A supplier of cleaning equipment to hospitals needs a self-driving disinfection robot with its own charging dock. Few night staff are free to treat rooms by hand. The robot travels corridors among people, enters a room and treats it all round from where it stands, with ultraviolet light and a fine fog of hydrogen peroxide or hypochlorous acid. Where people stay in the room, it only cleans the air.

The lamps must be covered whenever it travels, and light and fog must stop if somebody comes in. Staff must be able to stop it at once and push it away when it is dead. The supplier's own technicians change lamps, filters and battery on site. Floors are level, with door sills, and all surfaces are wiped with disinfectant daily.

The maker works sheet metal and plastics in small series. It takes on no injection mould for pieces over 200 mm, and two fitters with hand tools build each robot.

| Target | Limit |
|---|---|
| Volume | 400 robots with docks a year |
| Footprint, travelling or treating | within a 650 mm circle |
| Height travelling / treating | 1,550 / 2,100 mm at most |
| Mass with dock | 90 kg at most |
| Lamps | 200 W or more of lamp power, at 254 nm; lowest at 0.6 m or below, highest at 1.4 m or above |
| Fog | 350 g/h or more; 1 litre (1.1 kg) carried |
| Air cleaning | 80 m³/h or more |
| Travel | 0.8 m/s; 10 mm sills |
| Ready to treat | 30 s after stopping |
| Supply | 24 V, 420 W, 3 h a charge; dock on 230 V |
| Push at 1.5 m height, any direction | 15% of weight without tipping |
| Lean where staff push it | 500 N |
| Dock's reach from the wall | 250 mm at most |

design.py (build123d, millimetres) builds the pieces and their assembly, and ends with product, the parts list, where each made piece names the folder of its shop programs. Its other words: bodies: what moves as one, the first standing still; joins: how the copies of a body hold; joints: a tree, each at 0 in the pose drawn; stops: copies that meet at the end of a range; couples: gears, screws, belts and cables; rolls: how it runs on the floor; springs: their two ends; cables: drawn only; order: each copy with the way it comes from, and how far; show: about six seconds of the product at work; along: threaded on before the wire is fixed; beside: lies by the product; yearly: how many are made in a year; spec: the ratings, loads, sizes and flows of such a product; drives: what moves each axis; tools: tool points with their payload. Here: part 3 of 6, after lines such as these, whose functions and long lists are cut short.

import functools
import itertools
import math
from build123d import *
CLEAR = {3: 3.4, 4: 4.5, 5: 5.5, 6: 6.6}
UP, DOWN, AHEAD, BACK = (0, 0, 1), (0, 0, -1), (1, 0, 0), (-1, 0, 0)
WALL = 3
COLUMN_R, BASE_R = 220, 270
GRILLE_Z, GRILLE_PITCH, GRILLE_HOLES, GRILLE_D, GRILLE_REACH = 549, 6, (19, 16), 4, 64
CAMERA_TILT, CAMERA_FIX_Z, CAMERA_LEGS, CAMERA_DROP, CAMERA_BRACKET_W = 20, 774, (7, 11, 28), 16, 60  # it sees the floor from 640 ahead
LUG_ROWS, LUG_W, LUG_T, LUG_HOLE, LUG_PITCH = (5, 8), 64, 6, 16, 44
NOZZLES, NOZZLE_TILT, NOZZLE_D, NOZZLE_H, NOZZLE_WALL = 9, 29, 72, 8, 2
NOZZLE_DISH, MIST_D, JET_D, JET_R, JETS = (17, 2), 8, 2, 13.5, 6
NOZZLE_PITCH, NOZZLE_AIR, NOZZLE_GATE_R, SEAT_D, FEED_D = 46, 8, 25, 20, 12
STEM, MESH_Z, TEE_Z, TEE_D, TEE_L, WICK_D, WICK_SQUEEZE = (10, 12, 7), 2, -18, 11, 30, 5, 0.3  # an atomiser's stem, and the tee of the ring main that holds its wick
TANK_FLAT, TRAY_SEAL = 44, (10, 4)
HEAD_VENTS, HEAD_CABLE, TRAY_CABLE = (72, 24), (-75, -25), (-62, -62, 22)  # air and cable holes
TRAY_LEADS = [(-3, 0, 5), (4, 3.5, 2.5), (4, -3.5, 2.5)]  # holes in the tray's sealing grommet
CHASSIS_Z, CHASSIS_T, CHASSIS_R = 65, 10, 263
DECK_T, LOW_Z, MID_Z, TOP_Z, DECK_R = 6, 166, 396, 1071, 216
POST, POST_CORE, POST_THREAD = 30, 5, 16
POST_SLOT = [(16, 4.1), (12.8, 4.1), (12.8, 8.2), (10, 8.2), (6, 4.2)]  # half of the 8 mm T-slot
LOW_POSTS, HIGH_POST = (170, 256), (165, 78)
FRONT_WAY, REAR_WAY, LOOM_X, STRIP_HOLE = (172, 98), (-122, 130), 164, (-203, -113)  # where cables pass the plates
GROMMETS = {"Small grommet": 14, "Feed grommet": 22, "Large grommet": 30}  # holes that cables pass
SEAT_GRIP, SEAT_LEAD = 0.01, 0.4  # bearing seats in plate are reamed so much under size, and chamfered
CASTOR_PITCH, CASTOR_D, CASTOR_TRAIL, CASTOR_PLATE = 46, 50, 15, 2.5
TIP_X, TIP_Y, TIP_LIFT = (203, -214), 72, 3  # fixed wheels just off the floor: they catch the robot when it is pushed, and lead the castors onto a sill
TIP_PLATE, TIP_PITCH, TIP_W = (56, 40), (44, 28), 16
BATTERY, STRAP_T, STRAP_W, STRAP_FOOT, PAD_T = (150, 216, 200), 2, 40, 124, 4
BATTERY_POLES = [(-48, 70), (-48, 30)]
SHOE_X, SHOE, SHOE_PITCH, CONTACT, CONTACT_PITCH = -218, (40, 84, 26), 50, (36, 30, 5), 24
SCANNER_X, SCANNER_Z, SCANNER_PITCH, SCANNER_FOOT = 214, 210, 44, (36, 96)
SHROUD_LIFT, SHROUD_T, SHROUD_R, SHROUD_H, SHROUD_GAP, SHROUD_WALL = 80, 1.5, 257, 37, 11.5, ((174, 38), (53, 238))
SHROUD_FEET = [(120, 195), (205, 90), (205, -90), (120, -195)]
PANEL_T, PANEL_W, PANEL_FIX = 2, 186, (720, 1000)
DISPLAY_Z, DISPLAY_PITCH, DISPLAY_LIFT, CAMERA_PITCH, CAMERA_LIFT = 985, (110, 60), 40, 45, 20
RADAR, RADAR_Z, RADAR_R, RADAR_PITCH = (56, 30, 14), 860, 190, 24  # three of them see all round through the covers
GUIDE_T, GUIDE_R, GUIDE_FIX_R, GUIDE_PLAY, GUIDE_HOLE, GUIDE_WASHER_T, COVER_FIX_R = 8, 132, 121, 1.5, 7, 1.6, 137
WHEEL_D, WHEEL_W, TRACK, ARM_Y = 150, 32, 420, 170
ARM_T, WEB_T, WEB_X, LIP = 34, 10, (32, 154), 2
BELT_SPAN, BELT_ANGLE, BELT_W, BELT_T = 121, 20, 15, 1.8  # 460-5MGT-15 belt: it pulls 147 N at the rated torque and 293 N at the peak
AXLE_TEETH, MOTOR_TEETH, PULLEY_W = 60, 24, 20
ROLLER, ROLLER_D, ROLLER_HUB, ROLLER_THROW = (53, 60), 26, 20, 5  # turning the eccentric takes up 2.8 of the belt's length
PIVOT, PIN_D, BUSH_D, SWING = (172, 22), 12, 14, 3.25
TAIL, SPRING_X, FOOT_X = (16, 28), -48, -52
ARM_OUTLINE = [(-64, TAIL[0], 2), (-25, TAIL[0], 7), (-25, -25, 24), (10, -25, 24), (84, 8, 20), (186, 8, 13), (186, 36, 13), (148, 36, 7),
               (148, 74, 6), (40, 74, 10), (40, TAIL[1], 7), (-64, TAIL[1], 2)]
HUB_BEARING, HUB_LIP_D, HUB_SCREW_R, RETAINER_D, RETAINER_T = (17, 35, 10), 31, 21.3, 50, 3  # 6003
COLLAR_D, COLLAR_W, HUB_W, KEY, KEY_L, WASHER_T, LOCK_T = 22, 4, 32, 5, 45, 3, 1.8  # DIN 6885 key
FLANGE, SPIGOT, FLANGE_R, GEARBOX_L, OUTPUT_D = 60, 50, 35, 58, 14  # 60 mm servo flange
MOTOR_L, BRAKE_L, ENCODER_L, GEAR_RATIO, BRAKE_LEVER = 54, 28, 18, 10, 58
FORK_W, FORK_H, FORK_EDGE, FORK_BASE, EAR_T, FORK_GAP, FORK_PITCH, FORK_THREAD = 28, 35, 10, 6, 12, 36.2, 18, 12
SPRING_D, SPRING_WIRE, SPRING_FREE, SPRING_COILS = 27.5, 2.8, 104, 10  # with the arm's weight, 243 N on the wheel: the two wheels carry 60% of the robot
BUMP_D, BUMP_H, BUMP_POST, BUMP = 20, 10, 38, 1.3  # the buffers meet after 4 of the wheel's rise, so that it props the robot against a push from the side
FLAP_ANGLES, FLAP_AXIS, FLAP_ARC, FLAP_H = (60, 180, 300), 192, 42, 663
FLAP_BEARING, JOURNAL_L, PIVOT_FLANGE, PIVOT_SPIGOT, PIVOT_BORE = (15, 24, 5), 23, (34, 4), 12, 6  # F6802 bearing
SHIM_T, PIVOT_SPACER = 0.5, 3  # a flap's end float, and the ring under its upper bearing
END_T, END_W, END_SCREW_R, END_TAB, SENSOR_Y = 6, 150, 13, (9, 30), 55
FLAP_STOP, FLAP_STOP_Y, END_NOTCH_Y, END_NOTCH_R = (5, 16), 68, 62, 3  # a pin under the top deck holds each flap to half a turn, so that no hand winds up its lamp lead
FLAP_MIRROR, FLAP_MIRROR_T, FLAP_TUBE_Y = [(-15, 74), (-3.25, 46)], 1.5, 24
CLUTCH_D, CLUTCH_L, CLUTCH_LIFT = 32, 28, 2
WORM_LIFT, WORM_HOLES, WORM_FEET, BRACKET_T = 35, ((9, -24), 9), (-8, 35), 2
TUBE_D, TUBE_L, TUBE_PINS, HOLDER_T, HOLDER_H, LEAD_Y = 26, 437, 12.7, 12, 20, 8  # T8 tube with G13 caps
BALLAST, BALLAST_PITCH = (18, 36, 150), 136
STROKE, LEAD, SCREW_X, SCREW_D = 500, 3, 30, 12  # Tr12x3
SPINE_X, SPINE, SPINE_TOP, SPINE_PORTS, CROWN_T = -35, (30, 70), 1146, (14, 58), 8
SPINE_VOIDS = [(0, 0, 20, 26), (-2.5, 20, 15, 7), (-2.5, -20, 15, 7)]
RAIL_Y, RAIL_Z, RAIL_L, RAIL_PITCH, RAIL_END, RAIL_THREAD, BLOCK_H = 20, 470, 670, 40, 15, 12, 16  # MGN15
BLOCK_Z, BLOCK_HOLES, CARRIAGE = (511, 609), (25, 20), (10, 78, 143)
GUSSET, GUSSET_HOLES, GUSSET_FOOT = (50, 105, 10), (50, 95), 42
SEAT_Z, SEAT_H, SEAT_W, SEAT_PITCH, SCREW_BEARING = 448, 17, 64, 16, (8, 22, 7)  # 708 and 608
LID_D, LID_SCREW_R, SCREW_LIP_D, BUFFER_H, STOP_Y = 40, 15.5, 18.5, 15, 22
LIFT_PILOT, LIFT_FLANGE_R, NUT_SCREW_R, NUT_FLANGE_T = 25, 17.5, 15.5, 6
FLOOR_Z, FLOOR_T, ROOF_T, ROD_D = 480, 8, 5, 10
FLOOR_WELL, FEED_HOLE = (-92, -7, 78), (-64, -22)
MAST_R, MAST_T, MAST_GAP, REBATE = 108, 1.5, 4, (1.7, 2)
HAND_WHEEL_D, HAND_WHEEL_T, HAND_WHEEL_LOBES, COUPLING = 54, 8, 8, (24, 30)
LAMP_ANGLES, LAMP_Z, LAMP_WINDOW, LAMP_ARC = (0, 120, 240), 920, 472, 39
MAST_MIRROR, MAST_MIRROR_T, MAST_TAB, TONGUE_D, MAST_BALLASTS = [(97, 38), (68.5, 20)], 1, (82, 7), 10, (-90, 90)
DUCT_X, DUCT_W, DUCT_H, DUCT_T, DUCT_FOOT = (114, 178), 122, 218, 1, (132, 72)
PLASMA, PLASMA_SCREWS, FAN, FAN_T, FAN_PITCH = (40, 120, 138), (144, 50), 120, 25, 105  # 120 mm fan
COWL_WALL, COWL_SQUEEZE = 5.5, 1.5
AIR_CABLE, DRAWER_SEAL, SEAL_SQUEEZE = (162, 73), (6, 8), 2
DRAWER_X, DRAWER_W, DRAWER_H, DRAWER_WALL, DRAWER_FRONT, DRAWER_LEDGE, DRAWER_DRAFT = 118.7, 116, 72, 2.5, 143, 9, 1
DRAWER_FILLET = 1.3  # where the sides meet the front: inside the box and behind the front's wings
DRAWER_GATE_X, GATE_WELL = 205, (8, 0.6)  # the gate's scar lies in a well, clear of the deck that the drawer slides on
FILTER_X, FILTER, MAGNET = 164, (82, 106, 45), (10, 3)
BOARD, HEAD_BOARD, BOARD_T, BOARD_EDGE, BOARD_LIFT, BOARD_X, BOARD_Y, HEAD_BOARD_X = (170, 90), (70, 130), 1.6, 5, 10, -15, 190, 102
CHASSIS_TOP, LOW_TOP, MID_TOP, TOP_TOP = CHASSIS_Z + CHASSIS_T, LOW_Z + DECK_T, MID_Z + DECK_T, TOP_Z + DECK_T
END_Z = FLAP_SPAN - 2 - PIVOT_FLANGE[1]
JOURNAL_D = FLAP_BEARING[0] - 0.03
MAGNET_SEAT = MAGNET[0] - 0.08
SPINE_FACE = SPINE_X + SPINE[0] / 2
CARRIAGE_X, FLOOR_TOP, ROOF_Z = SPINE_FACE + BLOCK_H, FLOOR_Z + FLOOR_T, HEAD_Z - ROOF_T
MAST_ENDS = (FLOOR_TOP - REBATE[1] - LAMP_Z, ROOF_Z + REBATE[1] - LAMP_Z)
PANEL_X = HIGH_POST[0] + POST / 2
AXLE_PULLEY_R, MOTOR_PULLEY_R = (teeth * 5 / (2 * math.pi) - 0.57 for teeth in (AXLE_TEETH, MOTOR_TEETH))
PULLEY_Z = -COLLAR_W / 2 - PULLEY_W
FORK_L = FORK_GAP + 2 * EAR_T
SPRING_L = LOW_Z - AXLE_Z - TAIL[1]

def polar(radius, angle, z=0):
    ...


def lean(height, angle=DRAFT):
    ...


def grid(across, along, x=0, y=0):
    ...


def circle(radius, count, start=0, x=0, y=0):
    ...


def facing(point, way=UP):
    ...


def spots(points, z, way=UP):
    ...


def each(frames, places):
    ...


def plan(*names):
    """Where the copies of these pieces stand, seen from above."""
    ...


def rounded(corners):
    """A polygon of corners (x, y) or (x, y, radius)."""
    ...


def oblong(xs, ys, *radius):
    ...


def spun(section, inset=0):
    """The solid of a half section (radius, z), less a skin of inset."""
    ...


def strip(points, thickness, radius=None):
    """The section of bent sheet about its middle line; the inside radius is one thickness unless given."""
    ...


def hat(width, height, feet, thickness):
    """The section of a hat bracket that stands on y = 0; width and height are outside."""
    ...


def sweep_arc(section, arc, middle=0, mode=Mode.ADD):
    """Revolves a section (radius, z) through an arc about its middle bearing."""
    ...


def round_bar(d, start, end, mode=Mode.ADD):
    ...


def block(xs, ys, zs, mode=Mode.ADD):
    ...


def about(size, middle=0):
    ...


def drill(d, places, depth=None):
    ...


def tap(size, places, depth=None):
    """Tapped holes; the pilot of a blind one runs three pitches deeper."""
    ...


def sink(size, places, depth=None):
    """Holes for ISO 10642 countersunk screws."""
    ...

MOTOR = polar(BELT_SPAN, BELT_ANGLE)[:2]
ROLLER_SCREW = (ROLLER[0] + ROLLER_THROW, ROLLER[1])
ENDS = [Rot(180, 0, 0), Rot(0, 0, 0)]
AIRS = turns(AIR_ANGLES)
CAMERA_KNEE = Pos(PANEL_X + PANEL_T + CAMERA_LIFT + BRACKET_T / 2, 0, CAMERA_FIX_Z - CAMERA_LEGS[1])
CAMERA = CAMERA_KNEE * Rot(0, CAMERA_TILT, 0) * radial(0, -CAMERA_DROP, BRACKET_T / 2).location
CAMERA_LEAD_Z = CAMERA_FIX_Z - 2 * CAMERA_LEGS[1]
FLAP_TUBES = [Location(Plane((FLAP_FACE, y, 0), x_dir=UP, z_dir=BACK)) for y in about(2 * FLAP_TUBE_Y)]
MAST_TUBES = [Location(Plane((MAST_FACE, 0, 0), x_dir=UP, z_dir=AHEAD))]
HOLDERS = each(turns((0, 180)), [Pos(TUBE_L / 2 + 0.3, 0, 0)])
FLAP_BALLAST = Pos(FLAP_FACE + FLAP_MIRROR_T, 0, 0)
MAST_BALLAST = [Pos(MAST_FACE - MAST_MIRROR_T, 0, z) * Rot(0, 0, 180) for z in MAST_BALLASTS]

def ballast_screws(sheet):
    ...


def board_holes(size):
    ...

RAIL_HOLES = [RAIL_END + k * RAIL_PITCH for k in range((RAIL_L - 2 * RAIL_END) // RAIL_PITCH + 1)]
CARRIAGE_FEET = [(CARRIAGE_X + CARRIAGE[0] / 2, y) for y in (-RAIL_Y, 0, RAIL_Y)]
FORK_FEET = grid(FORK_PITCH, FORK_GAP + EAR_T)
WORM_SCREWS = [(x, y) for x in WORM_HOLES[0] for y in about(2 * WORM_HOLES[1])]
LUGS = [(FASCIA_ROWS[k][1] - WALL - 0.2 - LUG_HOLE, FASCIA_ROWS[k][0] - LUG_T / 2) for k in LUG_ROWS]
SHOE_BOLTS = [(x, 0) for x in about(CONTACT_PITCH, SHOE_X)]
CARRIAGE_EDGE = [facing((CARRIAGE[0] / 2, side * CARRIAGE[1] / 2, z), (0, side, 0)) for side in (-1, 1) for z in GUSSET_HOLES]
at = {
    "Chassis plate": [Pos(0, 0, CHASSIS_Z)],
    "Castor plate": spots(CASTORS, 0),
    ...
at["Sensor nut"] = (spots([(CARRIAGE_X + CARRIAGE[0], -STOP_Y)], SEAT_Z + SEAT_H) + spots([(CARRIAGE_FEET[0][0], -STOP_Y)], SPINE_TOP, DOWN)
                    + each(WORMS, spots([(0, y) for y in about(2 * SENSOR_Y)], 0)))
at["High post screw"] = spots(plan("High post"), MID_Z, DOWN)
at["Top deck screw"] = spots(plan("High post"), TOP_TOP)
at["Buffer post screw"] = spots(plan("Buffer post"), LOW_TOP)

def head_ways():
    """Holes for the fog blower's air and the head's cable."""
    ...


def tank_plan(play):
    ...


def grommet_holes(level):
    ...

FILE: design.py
def flap_seats():
    with Locations(*[polar(FLAP_AXIS, a, DECK_T) for a in FLAP_ANGLES]):
        CounterSinkHole((FLAP_BEARING[1] - SEAT_GRIP) / 2, FLAP_BEARING[1] / 2 + SEAT_LEAD, counter_sink_angle=90)


def make_mid_deck():
    """Open under each filter, but for the tongue that rests on the post there."""
    window = filter_window()
    with BuildPart() as deck:
        with BuildSketch():
            Circle(DECK_R)
            add([air * window for air in AIRS], mode=Mode.SUBTRACT)
            for x, y in grid(*LOW_POSTS)[:2]:
                SlotCenterPoint((0.85 * x, 0.85 * y), (x, y), POST)
        extrude(amount=DECK_T)
        flap_seats()
        drill(LIFT_PILOT + 0.5, [(SCREW_X, 0)])
        grommet_holes(MID_TOP)
        drill(CLEAR[6], plan("High post screw", "Spine screw"))
        drill(CLEAR[4], plan("Lift motor screw"))
        sink(6, spots(plan("Mid deck screw"), DECK_T))
        tap(4, plan("Duct screw"))
    return deck.part


def make_top_deck():
    with BuildPart() as deck:
        with BuildSketch():
            Circle(DECK_R)
            Circle(MAST_R + MAST_GAP, mode=Mode.SUBTRACT)
            with Locations((LOOM_X + 36, 0)):
                RectangleRounded(100, 48, 8, mode=Mode.SUBTRACT)
        extrude(amount=DECK_T)
        flap_seats()
        sink(6, spots(plan("Top deck screw"), DECK_T))
        tap(8, plan("Flap switch"))
        tap(6, plan("Handle block screw", "Antenna"))
        tap(4, plan("Guide screw", "Flap bracket screw", "Shell block screw", "Air sensor screw"))
        tap(3, plan("Cover standoff"))
        drill(CLEAR[3], plan("Presence screw"))
        drill(FLAP_STOP[0], plan("Flap stop"))
    return deck.part


def post_section():
    """30 x 30 profile with 8 mm slots."""
    slot = rounded(trough(POST_SLOT))
    with BuildSketch() as section:
        RectangleRounded(POST, POST, 2)
        with PolarLocations(0, 4):
            add(slot, mode=Mode.SUBTRACT)
        Circle(POST_CORE / 2, mode=Mode.SUBTRACT)
    return section.sketch


def post(length):
    with BuildPart() as profile:
        extrude(post_section(), length)
        drill(6, [facing((0, 0, 0), DOWN), facing((0, 0, length))], POST_THREAD)
    return profile.part


def make_low_post():
    return post(MID_Z - LOW_TOP)


def make_high_post():
    return post(TOP_Z - MID_TOP)


def make_battery_strap():
    section = hat(BATTERY[1] + 8, CHASSIS_TOP + BATTERY[2] + PAD_T - 1 + STRAP_T - LOW_TOP, 2 * STRAP_FOOT + 20, STRAP_T)
    with BuildPart() as strap:
        extrude(Plane.YZ * section, STRAP_W / 2, both=True)
        drill(CLEAR[5], plan("Strap screw"))
    return strap.part


def make_battery_pad():
    with BuildPart() as pad:
        extrude(oblong(about(STRAP_W), about(BATTERY[1] - 20), 3), PAD_T)
    return pad.part


def make_contact_shoe():
    """Insulates the two charging contacts under the back; the magnet between them switches the dock's charger on."""
    length, width, height = SHOE
    with BuildPart() as shoe:
        extrude(oblong(about(length), about(width), 3), height)
        tap(4, spots([(x - SHOE_X, y) for x, y in SHOE_BOLTS], height), 12)
        tap(3, spots(grid(CONTACT_PITCH, SHOE_PITCH), 0, DOWN), 10)
        drill(GROMMETS["Small grommet"] + 1, [(0, y) for y in about(SHOE_PITCH)])
        drill(MAGNET_SEAT, spots([(0, 0)], 0, DOWN), MAGNET[1])
    return shoe.part


def make_contact_plate():
    with BuildPart() as plate:
        extrude(oblong(about(CONTACT[0]), about(CONTACT[1]), 4), CONTACT[2])
        sink(3, spots([(x, 0) for x in about(CONTACT_PITCH)], 0, DOWN))
        tap(4, [(0, 0)])
    return plate.part


def make_scanner_bracket():
    section = hat(72, SCANNER_Z - LOW_TOP, SCANNER_FOOT[1] + 16, BRACKET_T)
    with BuildPart() as bracket:
        extrude(Plane.YZ * section, 30, both=True)
        drill(CLEAR[3], grid(SCANNER_PITCH, SCANNER_PITCH))
        drill(CLEAR[4], grid(*SCANNER_FOOT))
    return bracket.part


def make_scanner_shroud():
    """Black floor and back wall of the scanner's slot."""
    near, far = (Vector(p) for p in SHROUD_WALL)
    beyond, t = near + (far - near) * 1.3, SHROUD_T
    line = [far, near, Vector(near.X, -near.Y), Vector(far.X, -far.Y)]
    floor = rounded([(beyond.X, beyond.Y), (near.X, near.Y), (near.X, -near.Y), (beyond.X, -beyond.Y), (300, -300), (300, 300)])
    wall = strip([(-1, t / 2), (1.5 * t, t / 2), (1.5 * t, SHROUD_H)], t)
    with BuildPart() as shroud:
        with BuildSketch():
            Circle(SHROUD_R)
            add(floor, mode=Mode.INTERSECT)
            with Locations((SCANNER_X, 0)):
                RectangleRounded(62, 62, 3, mode=Mode.SUBTRACT)
        extrude(amount=t)
        for a, b in zip(line, line[1:]):
            way = (a - b).normalized()
            extrude(Plane(b + way * SHROUD_GAP, x_dir=Vector(UP).cross(way), z_dir=way) * wall, (a - b).length - 2 * SHROUD_GAP, dir=way)
        drill(CLEAR[4], SHROUD_FEET)
    return shroud.part


def make_instrument_panel():
    """Carries the camera and the display; the fascia hangs on its two flanges."""
    (x0, z0), (x1, z1), t = *LUGS, PANEL_T
    section = strip([(x0 + 9 - PANEL_X, z0 - t / 2), (t / 2, z0 - t / 2), (t / 2, z1 - t / 2), (x1 + 9 - PANEL_X, z1 - t / 2)], t)
    with BuildPart() as panel:
        extrude(Plane.XZ * section, LUG_W / 2, both=True)
        extrude(Plane.YZ * oblong(about(PANEL_W), (z0 + t, z1 - 2 * t), 5), t)
        drill(CLEAR[5], [Pos(-PANEL_X, 0, 0) * s for s in at["Panel screw"]], 5)
        drill(CLEAR[3], [Pos(-PANEL_X, 0, 0) * s for s in at["Instrument screw"]], 5)
        drill(GROMMETS["Small grommet"], [facing((0, 0, z), AHEAD) for z in (CAMERA_LEAD_Z, RADAR_Z, DISPLAY_Z)], 5)
        drill(4, [Pos(-PANEL_X, 0, 0) * s for s in at["Fascia stud"]], 5)
    return panel.part


def make_camera_bracket():
    """Hangs on two standoffs and tilts the depth camera toward the floor."""
    edge, upper, lower = CAMERA_LEGS
    section = strip([(0, upper + edge), (0, 0), polar(lower, -90 - CAMERA_TILT)[:2]], BRACKET_T)
    with BuildPart() as bracket:
        extrude(Plane.XZ * section, CAMERA_BRACKET_W / 2, both=True)
        drill(CLEAR[3], [CAMERA_KNEE.inverse() * s for s in at["Camera screw"] + at["Camera nut"]], 5)
        drill(12, [CAMERA_KNEE.inverse() * CAMERA], 5)
    return bracket.part


def make_guide_ring():
    """The rails alone guide the mast; this ring only takes a knock on the head. Its wide holes let it be centred on the mast with shims."""
    with BuildPart() as ring:
        round_bar(2 * GUIDE_R, 0, GUIDE_T)
        drill(2 * (MAST_R + GUIDE_PLAY), [(0, 0)])
        drill(GUIDE_HOLE, plan("Guide screw"))
    return ring.part


# ---- Drive module ----


def make_swing_arm():
    outline = rounded(ARM_OUTLINE)
    with BuildPart() as arm:
        extrude(outline, ARM_T)
        block(WEB_X, about(200), (WEB_T, ARM_T), Mode.SUBTRACT)
        drill(HUB_LIP_D, [(0, 0)])
        round_bar(HUB_BEARING[1], LIP, ARM_T, Mode.SUBTRACT)
        drill(SPIGOT, [MOTOR])
        drill(BUSH_D, [PIVOT])
        mouths = arm.edges().filter_by(GeomType.CIRCLE).filter_by(lambda e: e.is_closed and e.center().Z > LIP + 1)
        chamfer(mouths, 0.4)
        sink(5, spots(circle(FLANGE_R, 4, 45, *MOTOR), 0, DOWN))
        tap(3, spots(circle(HUB_SCREW_R, 3, 90), ARM_T), 9)
        tap(6, [ROLLER_SCREW])
        drill(6, [facing((SPRING_X, TAIL[1], ARM_T / 2), (0, 1, 0))], TAIL[1] - TAIL[0] + 1)
    return arm.part


def make_right_swing_arm():
    with BuildPart() as arm:
        add(mirror(make_swing_arm(), Plane.XZ, mode=Mode.PRIVATE))
    return arm.part


def make_pivot_fork():
    profile = rounded([(-FORK_W / 2, 0), (FORK_W / 2, 0), (FORK_W / 2, FORK_H, FORK_EDGE), (-FORK_W / 2, FORK_H, FORK_EDGE)])
    with BuildPart() as fork:
        extrude(Plane.XZ * profile, FORK_L / 2, both=True)
        block(about(2 * FORK_W), about(FORK_GAP), (FORK_BASE, FORK_H), Mode.SUBTRACT)
        drill(PIN_D, [facing((0, 0, PIVOT[1]), (0, 1, 0))])
        tap(5, spots(FORK_FEET, 0, DOWN), FORK_THREAD)
    return fork.part


def make_pivot_pin():
    """With a groove for a DIN 6799 clip of 9."""
    with BuildPart() as pin:
        round_bar(PIN_D - 0.04, -FORK_L - 4.5, 0)
        chamfer(pin.edges().sort_by(Axis.Z)[0], 0.8)
        round_bar(PIN_D + 6, 0, 3)
        round_bar(PIN_D + 1, -FORK_L - 1.3, -FORK_L - 0.1, Mode.SUBTRACT)
        round_bar(9, -FORK_L - 1.3, -FORK_L - 0.1)
    return pin.part


def make_axle():
    """Bearing seats 17 k5 inside the collar; pulley and wheel share a 5 x 5 key outside it."""
    d, inner, outer = HUB_BEARING[0], ARM_T - 0.5, PULLEY_Z - HUB_W + 0.5
    with BuildPart() as axle:
        round_bar(d, 0, inner)
        round_bar(d - 0.02, outer, 0)
        chamfer([axle.edges().filter_by(GeomType.CIRCLE).sort_by(Axis.Z)[k] for k in (0, -1)], 0.8)
        round_bar(COLLAR_D, *about(COLLAR_W))
        tap(6, [facing((0, 0, outer), DOWN), facing((0, 0, inner))], 14)
        with BuildSketch(Plane.YZ.offset(d / 2 - 3)):
            with Locations((0, -COLLAR_W / 2 - (PULLEY_W + HUB_W) / 2)):
                SlotOverall(KEY_L + 0.2, KEY, rotation=90)
        extrude(amount=KEY, mode=Mode.SUBTRACT)
    return axle.part


def sleeve(outside, inside, length):
    with BuildPart() as ring:
        round_bar(outside, 0, length)
        drill(inside, [(0, 0)])
    return ring.part


def make_outer_spacer():
    return sleeve(HUB_BEARING[1] - 0.2, HUB_LIP_D, ARM_T - LIP - 2 * HUB_BEARING[2])


def make_inner_spacer():
    return sleeve(COLLAR_D, HUB_BEARING[0] + 0.2, ARM_T - LIP - 2 * HUB_BEARING[2])


def make_axle_washer():
    return sleeve(COLLAR_D, CLEAR[6], WASHER_T)


def make_pulley_washer():
    return sleeve(COLLAR_D, CLEAR[5], WASHER_T)


def make_hub_retainer():
    with BuildPart() as ring:
        round_bar(RETAINER_D, 0, RETAINER_T)
        drill(HUB_LIP_D, [(0, 0)])
        drill(CLEAR[3], circle(HUB_SCREW_R, 3))
    return ring.part


def make_buffer_post():
    """Hangs under the low deck: it centres the spring and carries the upper buffer."""
    with BuildPart() as post:
        round_bar(BUMP_D, 0, BUMP_POST)
        chamfer(post.edges().filter_by(GeomType.CIRCLE), 1)
        tap(6, [facing((0, 0, 0), DOWN), facing((0, 0, BUMP_POST))], 12)
    return post.part


def make_suspension_spring():
    """The low deck is clamped down onto the two springs, with 240 N, while its screws go in."""
    return sleeve(SPRING_D, SPRING_D - 2 * SPRING_WIRE, SPRING_L)


# ---- Lift and mast ----


def spine_section():
    with BuildSketch() as section:
        RectangleRounded(*SPINE, 2)
        for x, y, length, width in SPINE_VOIDS:
            with Locations((x, y)):
                RectangleRounded(length, width, 2, mode=Mode.SUBTRACT)
        with Locations(*grid(*SPINE_PORTS)):
            Circle(POST_CORE / 2, mode=Mode.SUBTRACT)
    return section.sketch


def make_spine():
    """Extruded upright that carries the rails and the lead screw inside the mast; its foot is milled square to the rails' face."""
    length, here = SPINE_TOP - MID_TOP, Pos(-SPINE_X, 0, -MID_TOP)
    with BuildPart() as spine:
        extrude(spine_section(), length)
        drill(6, spots(grid(*SPINE_PORTS), 0, DOWN) + spots(grid(*SPINE_PORTS), length), POST_THREAD)
        drill(3, [here * s * Pos(0, 0, -5.5) for s in at["Rail screw"]], RAIL_THREAD)
        drill(CLEAR[6], [here * s for s in at["Seat screw"]])
    return spine.part


def make_bearing_seat():
    """Takes the mast's weight on two angular-contact bearings."""
    stop_x = CARRIAGE_X + CARRIAGE[0]
    with BuildPart() as seat:
        extrude(rounded([(SPINE_FACE, -SEAT_W / 2, 2), (SCREW_X + 22, -SEAT_W / 2, 16), (SCREW_X + 22, SEAT_W / 2, 16), (SPINE_FACE, SEAT_W / 2, 2)]), SEAT_H)
        drill(SCREW_LIP_D, [(SCREW_X, 0)])
        drill(SCREW_BEARING[1], [(SCREW_X, 0, SEAT_H)], 2 * SCREW_BEARING[2])
        chamfer(seat.edges().filter_by(lambda e: e.is_closed).sort_by(Axis.Z)[-1], 0.4)
        tap(3, plan("Lid screw"))
        tap(4, [(stop_x, STOP_Y)])
        tap(8, [(stop_x, -STOP_Y)])
        tap(6, [facing((SPINE_FACE, y, SEAT_H / 2), BACK) for y in about(SEAT_PITCH)], 14)
    return seat.part


def make_bearing_lid():
    with BuildPart() as lid:
        round_bar(LID_D, 0, RETAINER_T)
        drill(SCREW_LIP_D, [(0, 0)])
        drill(CLEAR[3], circle(LID_SCREW_R, 3, 60))
    return lid.part


def make_hand_wheel():
    """On the coupling, reached through a flap: it winds the head of a dead robot up, off the shoulder's screws."""
    with BuildPart() as star:
        with BuildSketch():
            Circle(HAND_WHEEL_D / 2)
            with PolarLocations(HAND_WHEEL_D / 2 + 4, HAND_WHEEL_LOBES, 180 / HAND_WHEEL_LOBES):
                Circle(7, mode=Mode.SUBTRACT)
            Circle(COUPLING[0] / 2 + 0.1, mode=Mode.SUBTRACT)
        extrude(amount=HAND_WHEEL_T)
        drill(4, [facing((HAND_WHEEL_D / 2, 0, HAND_WHEEL_T / 2), AHEAD)], HAND_WHEEL_D / 2)
    return star.part


def make_crown_plate():
    back, half = SPINE_X - SPINE[0] / 2 - 2, SPINE[1] / 2 + 2
    with BuildPart() as plate:
        extrude(rounded([(back, -half, 4), (10, -half, 10), (SCREW_X + 17, -12, 8), (SCREW_X + 17, 12, 8), (10, half, 10), (back, half, 4)]), CROWN_T)
        drill(SCREW_BEARING[1] - SEAT_GRIP, [(SCREW_X, 0)])
        drill(CLEAR[6], plan("Crown screw"))
        tap(4, [(CARRIAGE_FEET[0][0], STOP_Y)])
        tap(8, [(CARRIAGE_FEET[0][0], -STOP_Y)])
    return plate.part


def make_carriage():
    thickness, width, height = CARRIAGE
    with BuildPart() as plate:
        extrude(Plane.YZ * oblong(about(width), (0, height), 2), thickness)
        drill(CLEAR[3], [Pos(-CARRIAGE_X, 0, -FLOOR_TOP) * s for s in at["Carriage screw"]])
        tap(5, spots([(x - CARRIAGE_X, y) for x, y in CARRIAGE_FEET], 0, DOWN), 14)
        tap(5, CARRIAGE_EDGE, 12)
    return plate.part


def gusset_outline():
    length, height, _ = GUSSET
    return rounded([(-4, 0, 2), (length, 0, 2), (length, 20, 5), (CARRIAGE[0] + 4, height, 5), (-4, height, 2)])


def make_gusset():
    """Braces the mast's floor to the carriage against a knock on the raised head."""
    with BuildPart() as plate:
        extrude(Plane.XZ * gusset_outline(), GUSSET[2] / 2, both=True)
        drill(CLEAR[5], [facing((CARRIAGE[0] / 2, 0, z), (0, 1, 0)) for z in GUSSET_HOLES])
        tap(5, spots([(GUSSET_FOOT, 0)], 0, DOWN), 14)
    return plate.part


def rebate(start, end):
    """The step on the floor and the roof that centres the shell and holds it round."""
    with BuildSketch(Plane.XY.offset(start)) as step:
        Circle(MAST_R + 1)
        Circle(MAST_R - REBATE[0], mode=Mode.SUBTRACT)
    extrude(step.sketch, end - start, mode=Mode.SUBTRACT)


def make_mast_floor():
    with BuildPart() as floor:
        round_bar(2 * MAST_R, 0, FLOOR_T)
        rebate(FLOOR_T - REBATE[1], FLOOR_T)
        extrude(oblong(FLOOR_WELL[:2], about(FLOOR_WELL[2]), 4), FLOOR_T, mode=Mode.SUBTRACT)
        drill(SCREW_D + 3, [(SCREW_X, 0)])
        drill(TONGUE_D, [polar(MAST_MIRROR[1][0], a) for a in LAMP_ANGLES])
        sink(5, spots(plan("Floor screw"), 0, DOWN))
        sink(4, spots(plan("Rod foot screw"), 0, DOWN))
        tap(4, plan("Nut screw"))
    return floor.part


def make_mast_roof():
    with BuildPart() as roof:
        round_bar(2 * MAST_R, 0, ROOF_T)
        rebate(0, REBATE[1])
        drill(80, [(0, 0)])
        head_ways()
        sink(4, spots(plan("Rod top screw"), ROOF_T))
        sink(3, spots(plan("Roof screw"), ROOF_T))
        tap(5, plan("Low head post"))
    return roof.part


def make_mast_rod():
    length = ROOF_Z - FLOOR_TOP
    with BuildPart() as rod:
        round_bar(ROD_D, 0, length)
        tap(4, [facing((0, 0, 0), DOWN), facing((0, 0, length))], 13)
    return rod.part


def make_mast_shell():
    """Rolled tube with a window for each upper lamp; the tie rods clamp it between floor and roof."""
    with BuildPart() as shell:
        round_bar(2 * MAST_R, *MAST_ENDS)
        drill(2 * (MAST_R - MAST_T), [(0, 0)])
        for angle in LAMP_ANGLES:
            sweep_arc(oblong(about(10, MAST_R), about(LAMP_WINDOW)), LAMP_ARC, angle, Mode.SUBTRACT)
    return shell.part


def trough(half):
    return half + [(x, -y, *radius) for x, y, *radius in reversed(half)]


def holder_holes(tubes):
    """For each lamp holder's screw and its lead."""
    holders = each(tubes, HOLDERS)
    drill(CLEAR[3], each(holders, [Pos(HOLDER_T / 2, 0, 0)]), 4)
    drill(4, each(holders, [Pos(HOLDER_T / 2, LEAD_Y, 0)]), 4)


def make_mast_reflector():
    """Hangs from the roof by its tab; its tongue stands in the floor."""
    t, x, foot, top = MAST_MIRROR_T, MAST_MIRROR[1][0], FLOOR_TOP - LAMP_Z, ROOF_Z - LAMP_Z
    section, tab = strip(trough(MAST_MIRROR), t), strip([(x, top - 4), (x, top - t / 2), (MAST_TAB[0] + 8, top - t / 2)], t)
    with BuildPart() as mirror_sheet:
        extrude(Pos(0, 0, foot) * section, top - 2 * t - foot, dir=UP)
        extrude(Plane.XZ * tab, 2 * MAST_TAB[1] + 1, both=True)
        block(about(t, x), about(TONGUE_D - 1), (foot - 6, foot + 1))
        drill(4.2, spots([(MAST_TAB[0], y) for y in about(2 * MAST_TAB[1])], top), 4)
        drill(CLEAR[3], each(MAST_BALLAST, ballast_screws(t)), 4)
        holder_holes(MAST_TUBES)
    return mirror_sheet.part


# ---- Flaps ----


def make_flap_reflector():
    """The flap's backbone: two tubes in front, their ballast behind."""
    t, x, top = FLAP_MIRROR_T, FLAP_MIRROR[1][0], END_Z - END_T
    section = strip(trough(FLAP_MIRROR), t)
    tab = strip([(x, top - 5), (x, top - t / 2), (END_TAB[0] + 8, top - t / 2)], t)
    with BuildPart() as mirror_sheet:
        extrude(section, top - 2 * t, both=True)
        for place in each(ENDS, [Pos(0, y, 0) for y in about(2 * END_TAB[1])]):
            extrude(place * (Plane.XZ * tab), 12, both=True)
            drill(CLEAR[4], [place * Pos(END_TAB[0], 0, top)], 4)
        drill(CLEAR[3], each([FLAP_BALLAST], ballast_screws(t)), 4)
        holder_holes(FLAP_TUBES)
    return mirror_sheet.part


def make_flap_end():
    """Lens-shaped, so that it closes the sill both shut and open. The stop pin meets one notch when the flap is shut, and the other when it is open."""
    with BuildPart() as plate:
        with BuildSketch():
            Rectangle(100, END_W)
            for side in (-1, 1):
                with Locations((side * FLAP_AXIS, 0)):
                    Circle(COLUMN_R - WALL - 0.15, mode=Mode.INTERSECT)
                add(oblong((-END_W, FLAP_STOP[0] / 2), (side * END_NOTCH_Y, side * END_W), END_NOTCH_R), mode=Mode.SUBTRACT)
        extrude(amount=END_T)
        drill(PIVOT_SPIGOT + 0.2, [(0, 0)])
        tap(3, circle(END_SCREW_R, 3, 180))
        tap(4, [(END_TAB[0], y) for y in about(2 * END_TAB[1])] + [(0, y) for y in about(2 * SENSOR_Y)])
    return plate.part


def make_flap_pivot():
    """Slides into its bearing. The slip clutch grips the upper one, and the lamp lead passes through the lower one."""
    flange, thickness = PIVOT_FLANGE
    top = thickness + 1 + JOURNAL_L
    with BuildPart() as pivot:
        round_bar(PIVOT_SPIGOT, 1 - END_T, 0)
        round_bar(JOURNAL_D, 0, top)
        chamfer([pivot.edges().filter_by(GeomType.CIRCLE).sort_by(Axis.Z)[k] for k in (0, -1)], 0.5)
        round_bar(flange, 0, thickness)
        round_bar(FLAP_BEARING[0] + 2.5, thickness, thickness + 1 - SHIM_T)
        drill(PIVOT_BORE, [(0, 0)])
        sink(3, spots(circle(END_SCREW_R, 3, 180), thickness), 5)
    return pivot.part


def make_flap_bracket():
    section = hat(46, WORM_LIFT, 2 * WORM_FEET[1] + 14, BRACKET_T)
    with BuildPart() as bracket:
        extrude(Plane.YZ.offset(WORM_FEET[0]) * section, 22, both=True)
        drill(10, [(0, 0)])
        drill(CLEAR[3], WORM_SCREWS)
        drill(CLEAR[4], [(WORM_FEET[0], y) for y in about(2 * WORM_FEET[1])])
    return bracket.part


# ---- Air cleaners ----


def make_air_duct():
    """Leads the air from behind the plasma module down to the filter. Aluminium tape closes its seams"""
    t, (back, front) = DUCT_T, DUCT_X
    x, y = back + t / 2, (DUCT_W - t) / 2
    walls = strip([(front, y), (x, y), (x, -y), (front, -y)], t)
    lid = strip([(x, DUCT_H - 4), (x, DUCT_H - t / 2), (front, DUCT_H - t / 2)], t)
    with BuildPart() as duct:
        extrude(Pos(0, 0, 2 * t) * walls, DUCT_H - 4 * t, dir=UP)
        extrude(Plane.XZ * lid, y - 2.5, both=True)
        for side in (-1, 1):
            foot = strip([(side * y, 4), (side * y, t / 2), (side * (DUCT_FOOT[1] + 7), t / 2)], t)
            extrude(Plane.YZ.offset(DUCT_FOOT[0]) * foot, 12, both=True)
            drill(CLEAR[4], [(DUCT_FOOT[0], side * DUCT_FOOT[1])], 4)
        drill(CLEAR[4], [facing((PLASMA_SCREWS[0], 0, z - MID_TOP), (0, 1, 0)) for z in about(2 * PLASMA_SCREWS[1], GRILLE_Z)])
        drill(10, [facing((AIR_CABLE[0], 0, GRILLE_Z - MID_TOP), (0, 1, 0))])
    return duct.part


def cowl_body(inset=0):
    """About the fan's back face: from the drawer's rim to over the fan, and out into the shell."""
    half, foot = FAN / 2 + 0.5 + COWL_WALL - inset, MID_TOP + DRAWER_H - COWL_SQUEEZE - GRILLE_Z + inset
    with BuildPart() as body:
        extrude(oblong(about(2 * half), (foot, half), COWL_WALL + 1 - inset), COLUMN_R - DUCT_X[1], taper=0.6)
        if not inset:
            with Locations((0, 0, -DUCT_X[1])):
                Cylinder(COLUMN_R - WALL + COWL_SQUEEZE, 2 * FAN, rotation=(90, 0, 0), mode=Mode.INTERSECT)
    return body.part


def make_fan_cowl():
    """Foam frame: it leads the air from the grille to the fan and seals on the front of the drawer's rim."""
    with BuildPart() as cowl:
        add(cowl_body())
        add(cowl_body(COWL_WALL), mode=Mode.SUBTRACT)
        for side in (-1, 1):
            block((side * (HIGH_POST[1] - POST / 2 - 0.3), side * FAN), about(2 * FAN), (0, 2.5), Mode.SUBTRACT)  # clears the post
        block(about(2 * FAN), about(3), (0, 2.8), Mode.SUBTRACT)  # for the fan's lead
    return cowl.part


def drawer_plan(inset=0):
    """The drawer's plan at its foot; from there the walls lean out by their draft."""
    front = COLUMN_R - lean(DRAWER_H, DRAWER_DRAFT)
    box = oblong((DRAWER_X + inset, COLUMN_R + 10), about(DRAWER_W - 2 * inset), 4 - inset)
    with BuildSketch() as outline:
        if not inset:
            Circle(front)
            Circle(front - 2, mode=Mode.SUBTRACT)
            with Locations((COLUMN_R, 0)):
                Rectangle(60, DRAWER_FRONT, mode=Mode.INTERSECT)
        add(box)
        Circle(front - inset, mode=Mode.INTERSECT)
    return outline.sketch


def drawer_body(inset=0):
    """The drawer's outside with the well round its gate, or its hollow."""
    outline, (well, deep) = Pos(0, 0, inset) * drawer_plan(inset), GATE_WELL
    with BuildPart() as body:
        extrude(outline, DRAWER_H, dir=UP, taper=-DRAWER_DRAFT)
        upright = body.edges().filter_by_position(Axis.Z, inset + 1, DRAWER_H - 1)
        fillet(upright.filter_by_position(Axis.X, FILTER_X, COLUMN_R).filter_by_position(Axis.Y, *about(DRAWER_W + DRAWER_WALL)), DRAWER_FILLET)
        if not inset:
            with Locations((DRAWER_GATE_X, 0, deep / 2)):
                Cone(well / 2, well / 2 - deep, deep, mode=Mode.SUBTRACT)
    return body.part


def filter_window():
    return oblong(about(FILTER[0] - 2 * DRAWER_LEDGE, FILTER_X), about(FILTER[1] - 2 * DRAWER_LEDGE), 5)


def make_drawer_seal():
    """Foam frame in the duct, squeezed onto the drawer's rim, so that all the air goes through the filter."""
    width, thickness = DRAWER_SEAL
    outside = (DUCT_X[1] - DUCT_X[0] - DUCT_T, DUCT_W - 2 * DUCT_T)
    with BuildPart() as seal:
        with BuildSketch():
            RectangleRounded(*outside, 2)
            RectangleRounded(*(side - 2 * width for side in outside), 2, mode=Mode.SUBTRACT)
        extrude(amount=thickness)
    return seal.part


def make_filter_drawer():
    """Flush with the shell; a hook key in the slot over its front pulls it off its magnet."""
    outside, inside = drawer_body(), drawer_body(DRAWER_WALL)
    window = filter_window()
    with BuildPart() as drawer:
        add(outside)
        add(inside, mode=Mode.SUBTRACT)
        fillet(drawer.faces().filter_by(Plane.XY).sort_by(Axis.Z)[-2].edges(), 0.8)
        extrude(window, DRAWER_WALL + 1, mode=Mode.SUBTRACT)
    return drawer.part


# ---- Boards ----


def board(size):
    with BuildPart() as card:
        extrude(oblong(about(size[0]), about(size[1]), 3), BOARD_T)
        drill(3.2, board_holes(size))
    return card.part


def make_power_board():
    return board(BOARD)


def make_motion_board():
    return board(BOARD)


def make_atomiser_board():
    return board(HEAD_BOARD)


# ---- Bought parts, drawn to their catalogue sizes ----


def screw(standard, d, length):
    """The head bears on z = 0 and the shank points down."""
    tip = min(0.12 * d, 0.6)
    heads = {"ISO4762": [(d * {3: 0.917, 4: 0.875, 5: 0.85, 6: 0.833}.get(d, 0.8), z) for z in (0, d)],
             "ISO7380": [(0.95 * d - 0.45 * (d == 6), 0), (0.95 * d - 0.45 * (d == 6), 0.08 * d), (0.72 * d, 0.38 * d), (0.39 * d, 0.55 * d)],
             "TAPPING": [(0.95 * d, 0), (0.95 * d, 0.48 * d), (0.62 * d, 0.83 * d)], "ISO10642": [(1.12 * d, 0)], "ISO4026": [(d / 2, 0)]}
    neck = [(d / 2, -0.62 * d)] if standard == "ISO10642" else [] if standard == "ISO4026" else [(d / 2, 0)]
    point = [(0.3, -length), (d / 2, 0.8 * d - length)] if standard == "TAPPING" else [(d / 2 - tip, -length), (d / 2, tip - length)]
    top = heads[standard][-1][1]
    section = rounded([(0, -length), *point, *neck, *heads[standard], (0, top)])
    with BuildPart() as part:
        revolve(Plane.XZ * section, Axis.Z)
        with BuildSketch(Plane.XY.offset(top)):
            RegularPolygon({"ISO4762": 0.4, "ISO4026": 0.25}.get(standard, 0.3) * d, 6, major_radius=False)
        extrude(amount=-0.38 * d, mode=Mode.SUBTRACT)
    return part.part


def stack(steps, bore=0):
    """A round part from its steps (diameter, from, to)."""
    with BuildPart() as part:
        for step in steps:
            round_bar(*step)
        if bore:
            drill(bore, [(0, 0)])
    return part.part


def grommet(d, length=DECK_T):
    return stack([(d + 3, 0, 1.5), (d + 0.3, -length, 0)], d - 2)


def tray_grommet():
    with BuildPart() as plug:
        add(stack([(TRAY_CABLE[2] + 5, 0, 1.5), (TRAY_CABLE[2] + 1.5, -DECK_T, 0)]))
        for x, y, d in TRAY_LEADS:
            drill(d, [(x, y)])
    return plug.part

def atomiser():
    """Its silicone seat is tight in the nozzle, and its stem is open up to the mesh."""
    d, length, bore = STEM
    with BuildPart() as seat:
        add(stack([(SEAT_D + 0.4, 0, NOZZLE_H - NOZZLE_DISH[1] - NOZZLE_WALL), (d, -length, 0)]))
        round_bar(bore, -length, MESH_Z, Mode.SUBTRACT)
    return seat.part


WICK_FOOT = TEE_Z - 3


def feed_tee():
    """The liquid runs through it, round the foot of the wick that stands in its branch."""
    with BuildPart() as tee:
        add(stack([(TEE_D, WICK_FOOT - 1.5, -STEM[1]), (STEM[2] + 0.4, -STEM[1], -5)]))
        with Locations((0, 0, TEE_Z)):
            Cylinder(2, TEE_L, rotation=(90, 0, 0))
            Cylinder(1.25, TEE_L, rotation=(90, 0, 0), mode=Mode.SUBTRACT)
        round_bar(TEE_D - 3, WICK_FOOT, TEE_Z + 3, Mode.SUBTRACT)
        round_bar(WICK_D, TEE_Z, 0, Mode.SUBTRACT)
    return tee.part


def level_sensor():
    """Reads through the reservoir's flat; its strap goes round the reservoir."""
    strap = tank_plan(1) - tank_plan(0)
    with BuildPart() as sensor:
        extrude(strap, 2.5, both=True)
        block((TANK_FLAT, TANK_FLAT + 4), about(28), about(20))
    return sensor.part


def room_for(steps):
    """Hollows a unit's case for the part that turns in it."""
    for d, start, end in steps:
        round_bar(d + 0.08, start - 0.04, end + 0.04, Mode.SUBTRACT)


def standoff(size, length, stud):
    with BuildPart() as part:
        with BuildSketch():
            RegularPolygon({3: 5.5, 4: 7, 5: 8}[size] / 2, 6, major_radius=False)
        extrude(amount=length)
        round_bar(size, -stud, 0)
        drill(size, [(0, 0, length)], min(length - 3, 12))
    return part.part


def nut(size, across, height):
    with BuildPart() as part:
        with BuildSketch():
            RegularPolygon(across / 2, 6, major_radius=False)
            Circle(size / 2, mode=Mode.SUBTRACT)
        extrude(amount=height)
    return part.part


def inner_ring(size):
    bore, outside, width = size
    return sleeve(bore + 0.32 * (outside - bore), bore, width)


def outer_ring(size, flange=0):
    """With its balls and seals."""
    bore, outside, width = size
    with BuildPart() as ring:
        round_bar(outside, 0, width)
        if flange:
            round_bar(outside + 2 * flange, 0, flange)
        drill(bore + 0.32 * (outside - bore) + 0.1, [(0, 0)])
        drill(outside - 0.3 * (outside - bore), [(0, 0, 0), (0, 0, width)], 0.3)
    return ring.part


def dowel(d, length):
    with BuildPart() as pin:
        round_bar(d, 0, length)
        chamfer(pin.edges().filter_by(GeomType.CIRCLE), d / 10)
    return pin.part


def circlip():
    with BuildPart() as clip:
        round_bar(18.5, 0, 1.1)
        drill(9, [(0, 0)])
        block((0, 10), about(7.6), (0, 1.1), Mode.SUBTRACT)
    return clip.part


KINGPIN = [(10, CHASSIS_Z - 9, CHASSIS_Z - 5), (24, CHASSIS_Z - 6, CHASSIS_Z - 3)]


def castor_plate():
    with BuildPart() as plate:
        extrude(Pos(0, 0, CHASSIS_Z) * oblong(about(60), about(60), 6), -CASTOR_PLATE)
        round_bar(42, CHASSIS_Z - 8, CHASSIS_Z - 1)
        drill(CLEAR[5], grid(CASTOR_PITCH, CASTOR_PITCH), 2 * CHASSIS_Z)
        room_for(KINGPIN)
    return plate.part


def castor_fork():
    crown, axle = CHASSIS_Z - 8.05, CASTOR_D / 2
    cheek = rounded([(14, crown - 2), (-16, crown - 2), (-CASTOR_TRAIL - 9, axle - 7, 6), (-CASTOR_TRAIL + 5, axle - 7, 6)])
    with BuildPart() as fork:
        round_bar(42, crown - 4, crown)
        for y in (10.1, -12.6):
            extrude(Plane.XZ.offset(y) * cheek, 2.5)
        with Locations((-CASTOR_TRAIL, 0, axle)):
            Cylinder(3, 28, rotation=(90, 0, 0))
        add(stack(KINGPIN))
    return fork.part


def castor_wheel(width=20):
    return spun(oblong((3.03, CASTOR_D / 2), about(width), 1.5))


def fixed_fork():
    axle = CASTOR_D / 2 + TIP_LIFT
    cheek = rounded([(16, CHASSIS_Z - 1), (-16, CHASSIS_Z - 1), (-7, axle - 7, 6), (7, axle - 7, 6)])
    with BuildPart() as fork:
        extrude(Pos(0, 0, CHASSIS_Z) * oblong(about(TIP_PLATE[0]), about(TIP_PLATE[1]), 6), -CASTOR_PLATE)
        for y in (TIP_W / 2 + 0.1, -TIP_W / 2 - 2.6):
            extrude(Plane.XZ.offset(y) * cheek, 2.5)
        with Locations((0, 0, axle)):
            Cylinder(3, TIP_W + 8, rotation=(90, 0, 0))
        drill(CLEAR[5], grid(*TIP_PITCH), 2 * CHASSIS_Z)
    return fork.part


def keyway(bore):
    drill(bore, [(0, 0)])
    block((0, bore / 2 + 2.3), about(KEY + 0.02), about(200), Mode.SUBTRACT)


def wheel():
    r, half, hub = WHEEL_D / 2, WHEEL_W / 2, (PULLEY_Z - HUB_W + TRACK / 2 - ARM_Y, PULLEY_Z + TRACK / 2 - ARM_Y)
    section = rounded([(0, hub[0]), (18, hub[0]), (20, -4), (r - 20, -4), (r - 17, -half), (r, -half, 5), (r, half, 5), (r - 17, half), (r - 20, 4), (20, 4), (18, hub[1]), (0, hub[1])])
    with BuildPart() as part:
        revolve(Plane.XZ * section, Axis.Z)
        drill(18, circle(37, 6, 30))
        keyway(HUB_BEARING[0])
    return part.part


def pulley(teeth, radius, flange, bore):
    with BuildPart() as part:
        with BuildSketch(Plane.XY.offset(1.5)):
            Circle(radius)
            with PolarLocations(radius - 0.55, teeth):
                Circle(1.6, mode=Mode.SUBTRACT)
        extrude(amount=PULLEY_W - 3)
        round_bar(flange, 0, 1.5)
        round_bar(flange, PULLEY_W - 1.5, PULLEY_W)
        keyway(bore)
    return part.part


def belt_outline(depth):
    """Round both pulleys and under the roller, so far from the belt's inner face."""
    wheels = [(Vector(0, 0), AXLE_PULLEY_R + depth), (Vector(MOTOR), MOTOR_PULLEY_R + depth), (Vector(ROLLER), depth - BELT_T - ROLLER_D / 2)]
    runs = []
    for (a, r_a), (b, r_b) in zip(wheels, wheels[1:] + wheels):
        out = (b - a).normalized().rotate(Axis.Z, -math.degrees(math.acos((r_a - r_b) / (b - a).length)))
        runs.append((a + out * r_a, b + out * r_b))
    with BuildSketch() as outline:
        with BuildLine():
            for (start, end), (following, _) in zip(runs, runs[1:] + runs):
                Line(start, end)
                TangentArc(end, following, tangent=end - start)
        make_face()
    return outline.sketch


def belt():
    loop = belt_outline(BELT_T - 0.02) - belt_outline(0.02)
    with BuildPart() as part:
        extrude(Plane.XZ * loop, BELT_W / 2, both=True)
    return part.part


def tension_hub():
    """An eccentric: it is turned until the belt is tight, and its screw clamps it to the arm."""
    with BuildPart() as hub:
        add(stack([(ROLLER_HUB, PULLEY_Z, 0), (ROLLER_HUB + 3, -3, 0), (ROLLER_HUB + 3, PULLEY_Z, PULLEY_Z + 1)]))
        drill(CLEAR[6], [(ROLLER_THROW, 0)])
        with BuildSketch(Plane((-ROLLER_THROW, 0, PULLEY_Z))):
            RegularPolygon(2.5, 6, major_radius=False)
        extrude(amount=6, mode=Mode.SUBTRACT)
    return hub.part


def parallel_key():
    with BuildPart() as key:
        with BuildSketch(Plane.YZ):
            SlotOverall(KEY_L, KEY, rotation=90)
        extrude(amount=KEY)
    return key.part


OUTPUT_END = PULLEY_Z - WEB_T + 0.5
GEAR_OUT = [(OUTPUT_D - 0.02, OUTPUT_END, 0), (OUTPUT_D + 4, -WEB_T - COLLAR_W / 2, 16), (44, 16, 30)]
GEAR_IN = [(30, 30.1, 44), (20, 44, GEARBOX_L - 5)]
ROTOR = [(8, -25, MOTOR_L + BRAKE_L + 10), (30, 14, MOTOR_L - 10), (40, MOTOR_L + 10, MOTOR_L + 14), (26, MOTOR_L + BRAKE_L + 6, MOTOR_L + BRAKE_L + 8)]


def gearbox_case():
    with BuildPart() as case:
        round_bar(FLANGE - 1, 0, GEARBOX_L)
        extrude(oblong(about(FLANGE), about(FLANGE), 5), 12)
        extrude(Pos(0, 0, GEARBOX_L) * oblong(about(FLANGE), about(FLANGE), 5), -18)
        round_bar(SPIGOT - 0.03, -3, 0)
        drill(SPIGOT, [(0, 0, GEARBOX_L)], 5)
        drill(5, circle(FLANGE_R, 4, 45), 12)
        drill(4, spots(circle(FLANGE_R, 4, 45), GEARBOX_L), 11)
        room_for(GEAR_OUT + GEAR_IN)
    return case.part


def gearbox_output():
    with BuildPart() as shaft:
        add(stack(GEAR_OUT))
        block((0, OUTPUT_D / 2 + 2), about(KEY), (OUTPUT_END + 1, OUTPUT_END + 17))
        drill(5, [(0, 0, OUTPUT_END)], 12)
    return shaft.part


def gearbox_input():
    with BuildPart() as sun:
        add(stack(GEAR_IN))
        drill(ROTOR[0][0], [(0, 0, GEARBOX_L)], 26)
    return sun.part


def drive_motor():
    with BuildPart() as case:
        extrude(oblong(about(FLANGE), about(FLANGE), 5), 8)
        round_bar(FLANGE - 2, 0, MOTOR_L)
        round_bar(SPIGOT - 0.03, -3, 0)
        drill(CLEAR[4], circle(FLANGE_R, 4, 45))
        room_for(ROTOR)
    return case.part


def motor_can(d, start, length):
    with BuildPart() as can:
        round_bar(d, start, start + length)
        room_for(ROTOR)
    return can.part


def drive_brake():
    """With its hand-release lever, and the lug on which the pull cable's sheath stands."""
    with BuildPart() as brake:
        add(motor_can(56, MOTOR_L, BRAKE_L))
        for z in (MOTOR_L + 2, MOTOR_L + BRAKE_L - 6):
            block((26, BRAKE_LEVER + 5), about(10), (z, z + 3))
        with Locations((BRAKE_LEVER, 0)):
            round_bar(1.5, MOTOR_L + 3, MOTOR_L + BRAKE_L - 4)
    return brake.part


LIFT_SHAFT = [(8, -14, 22), (26, -24, -14)]


def lift_motor():
    with BuildPart() as case:
        add(stack([(LIFT_PILOT, 0, 2), (42, -32, 0), (40, -94, -32), (34, -108, -94)]))
        drill(4, circle(LIFT_FLANGE_R, 4, 45), 8)
        room_for(LIFT_SHAFT)
    return case.part


def coupling():
    with BuildPart() as part:
        round_bar(COUPLING[0], 0, COUPLING[1])
        drill(LIFT_SHAFT[0][0], [(0, 0, 0)], 13)
        drill(6, [(0, 0, COUPLING[1])], 15)
    return part.part


LEAD_L = SPINE_TOP - SEAT_Z - SEAT_H
LEAD_STEPS = [(6, -43, -23), (SCREW_BEARING[0], -23, 0), (SCREW_D, 0, LEAD_L), (SCREW_BEARING[0], LEAD_L, LEAD_L + CROWN_T)]


def lead_nut():
    with BuildPart() as part:
        add(stack([(39, 0, NUT_FLANGE_T), (22, 0, 30)], SCREW_D + 0.1))
        drill(CLEAR[4], circle(NUT_SCREW_R, 4, 45))
    return part.part


def rail_section(play=0):
    half = [(0, 7.5 + play), (5.5 + play, 7.5 + play), (5.5 + play, 6 + play), (8 - play, 6 + play), (8 - play, 7.5 + play), (10 + play, 7.5 + play)]
    return rounded(trough(half))


def rail():
    with BuildPart() as part:
        extrude(rail_section(), RAIL_L, dir=UP)
        with Locations(*[facing((10, 0, z), AHEAD) for z in RAIL_HOLES]):
            CounterBoreHole(1.75, 3, 4.5, 11)
    return part.part


def rail_block():
    with BuildPart() as part:
        block((4, BLOCK_H), about(32), about(42))
        extrude(rail_section(0.03), 30, both=True, mode=Mode.SUBTRACT)
        drill(3, [facing((BLOCK_H, y, z), AHEAD) for y, z in grid(*BLOCK_HOLES)], 5)
    return part.part


WORM_SHAFT = [(PIVOT_BORE - 0.03, -18, 6), (22, 6, 14)]


def flap_motor():
    with BuildPart() as case:
        extrude(oblong((-31, 15), about(32), 3), 22)
        for d, length, x in ((24.4, 32, -46), (22, 14, -69)):
            with Locations((x, 0, 12.5)):
                Cylinder(d / 2, length, rotation=(0, 90, 0))
        drill(3, WORM_SCREWS, 5.5)
        room_for(WORM_SHAFT)
    return case.part


def flap_motor_shaft():
    with BuildPart() as shaft:
        add(stack(WORM_SHAFT))
        block((2.5, 4), about(8), (-18, -5), Mode.SUBTRACT)
    return shaft.part


def flap_clutch():
    """A hand on the flap slips it before the worm is overloaded; the flap's two switches then find its place again."""
    with BuildPart() as clutch:
        round_bar(CLUTCH_D, 0, CLUTCH_L)
        chamfer(clutch.edges().filter_by(GeomType.CIRCLE), 1)
        drill(WORM_SHAFT[0][0], [(0, 0)])
        drill(JOURNAL_D, [(0, 0)], JOURNAL_L - DECK_T - CLUTCH_LIFT - 0.5)
    return clutch.part


def uv_tube():
    with BuildPart() as tube:
        Cylinder(TUBE_D / 2, TUBE_L, rotation=(0, 90, 0))
        with Locations(*[(0, y) for y in about(TUBE_PINS)]):
            Cylinder(1.2, TUBE_L + 14.8, rotation=(0, 90, 0))
    return tube.part


def lamp_holder():
    """G13: the pins go down the slot and lock with a quarter turn."""
    with BuildPart() as holder:
        extrude(Plane.YZ * rounded([(-13, 0), (13, 0), (13, HOLDER_H + 12, 11), (-13, HOLDER_H + 12, 11)]), HOLDER_T, dir=AHEAD)
        with BuildSketch(Plane.YZ):
            with Locations((0, HOLDER_H)):
                Circle(TUBE_PINS / 2 + 1.22)
                Circle(TUBE_PINS / 2 - 1.22, mode=Mode.SUBTRACT)
            with Locations((0, HOLDER_H + 4)):
                Rectangle(3, 20)
        extrude(amount=7.3, mode=Mode.SUBTRACT)
        drill(3, [(HOLDER_T / 2, 0)], 7)
    return holder.part


def ballast():
    with BuildPart() as case:
        extrude(Plane.YZ * oblong(about(BALLAST[1]), about(BALLAST[2]), 2), BALLAST[0], dir=AHEAD)
        drill(3, ballast_screws(0), 7)
    return case.part


def plasma_module():
    depth, width, height = PLASMA
    with BuildPart() as case:
        block((-depth, 0), about(width), about(height))
        for z in range(-45, 46, 10):
            block((-depth, 0), about(90), about(7, z), Mode.SUBTRACT)
        drill(4, [facing((0, y, z), AHEAD) for y, z in grid(FAN_PITCH, FAN_PITCH)], 9)
        drill(4, [facing((PLASMA_SCREWS[0] - DUCT_X[1], y, z), (0, y, 0)) for y, z in grid(width, 2 * PLASMA_SCREWS[1])], 9)
    return case.part


def air_fan():
    with BuildPart() as fan:
        with BuildSketch():
            RectangleRounded(FAN, FAN, 6)
            Circle(FAN / 2 - 3, mode=Mode.SUBTRACT)
            Circle(21)
            with PolarLocations(39, 7):
                Rectangle(40, 3)
        extrude(amount=FAN_T)
        drill(CLEAR[4], grid(FAN_PITCH, FAN_PITCH))
    return fan.part


def pleated_filter():
    with BuildPart() as part:
        block(about(FILTER[0]), about(FILTER[1]), (0, FILTER[2]))
        for y in range(-45, 46, 10):
            block(about(FILTER[0] - 8), about(4, y), (0, FILTER[2]), Mode.SUBTRACT)
    return part.part


def battery():
    with BuildPart() as pack:
        extrude(oblong(about(BATTERY[0]), about(BATTERY[1]), 6), BATTERY[2])
        with Locations(*[(x, y, BATTERY[2] + 4) for x, y in BATTERY_POLES]):
            Cylinder(8, 8)
        extrude(Plane((-BATTERY[0] / 2 + 1, 0, 60), x_dir=(0, 1, 0)) * hat(110, 22, 140, 2), 12, both=True)  # pull strap
    return pack.part
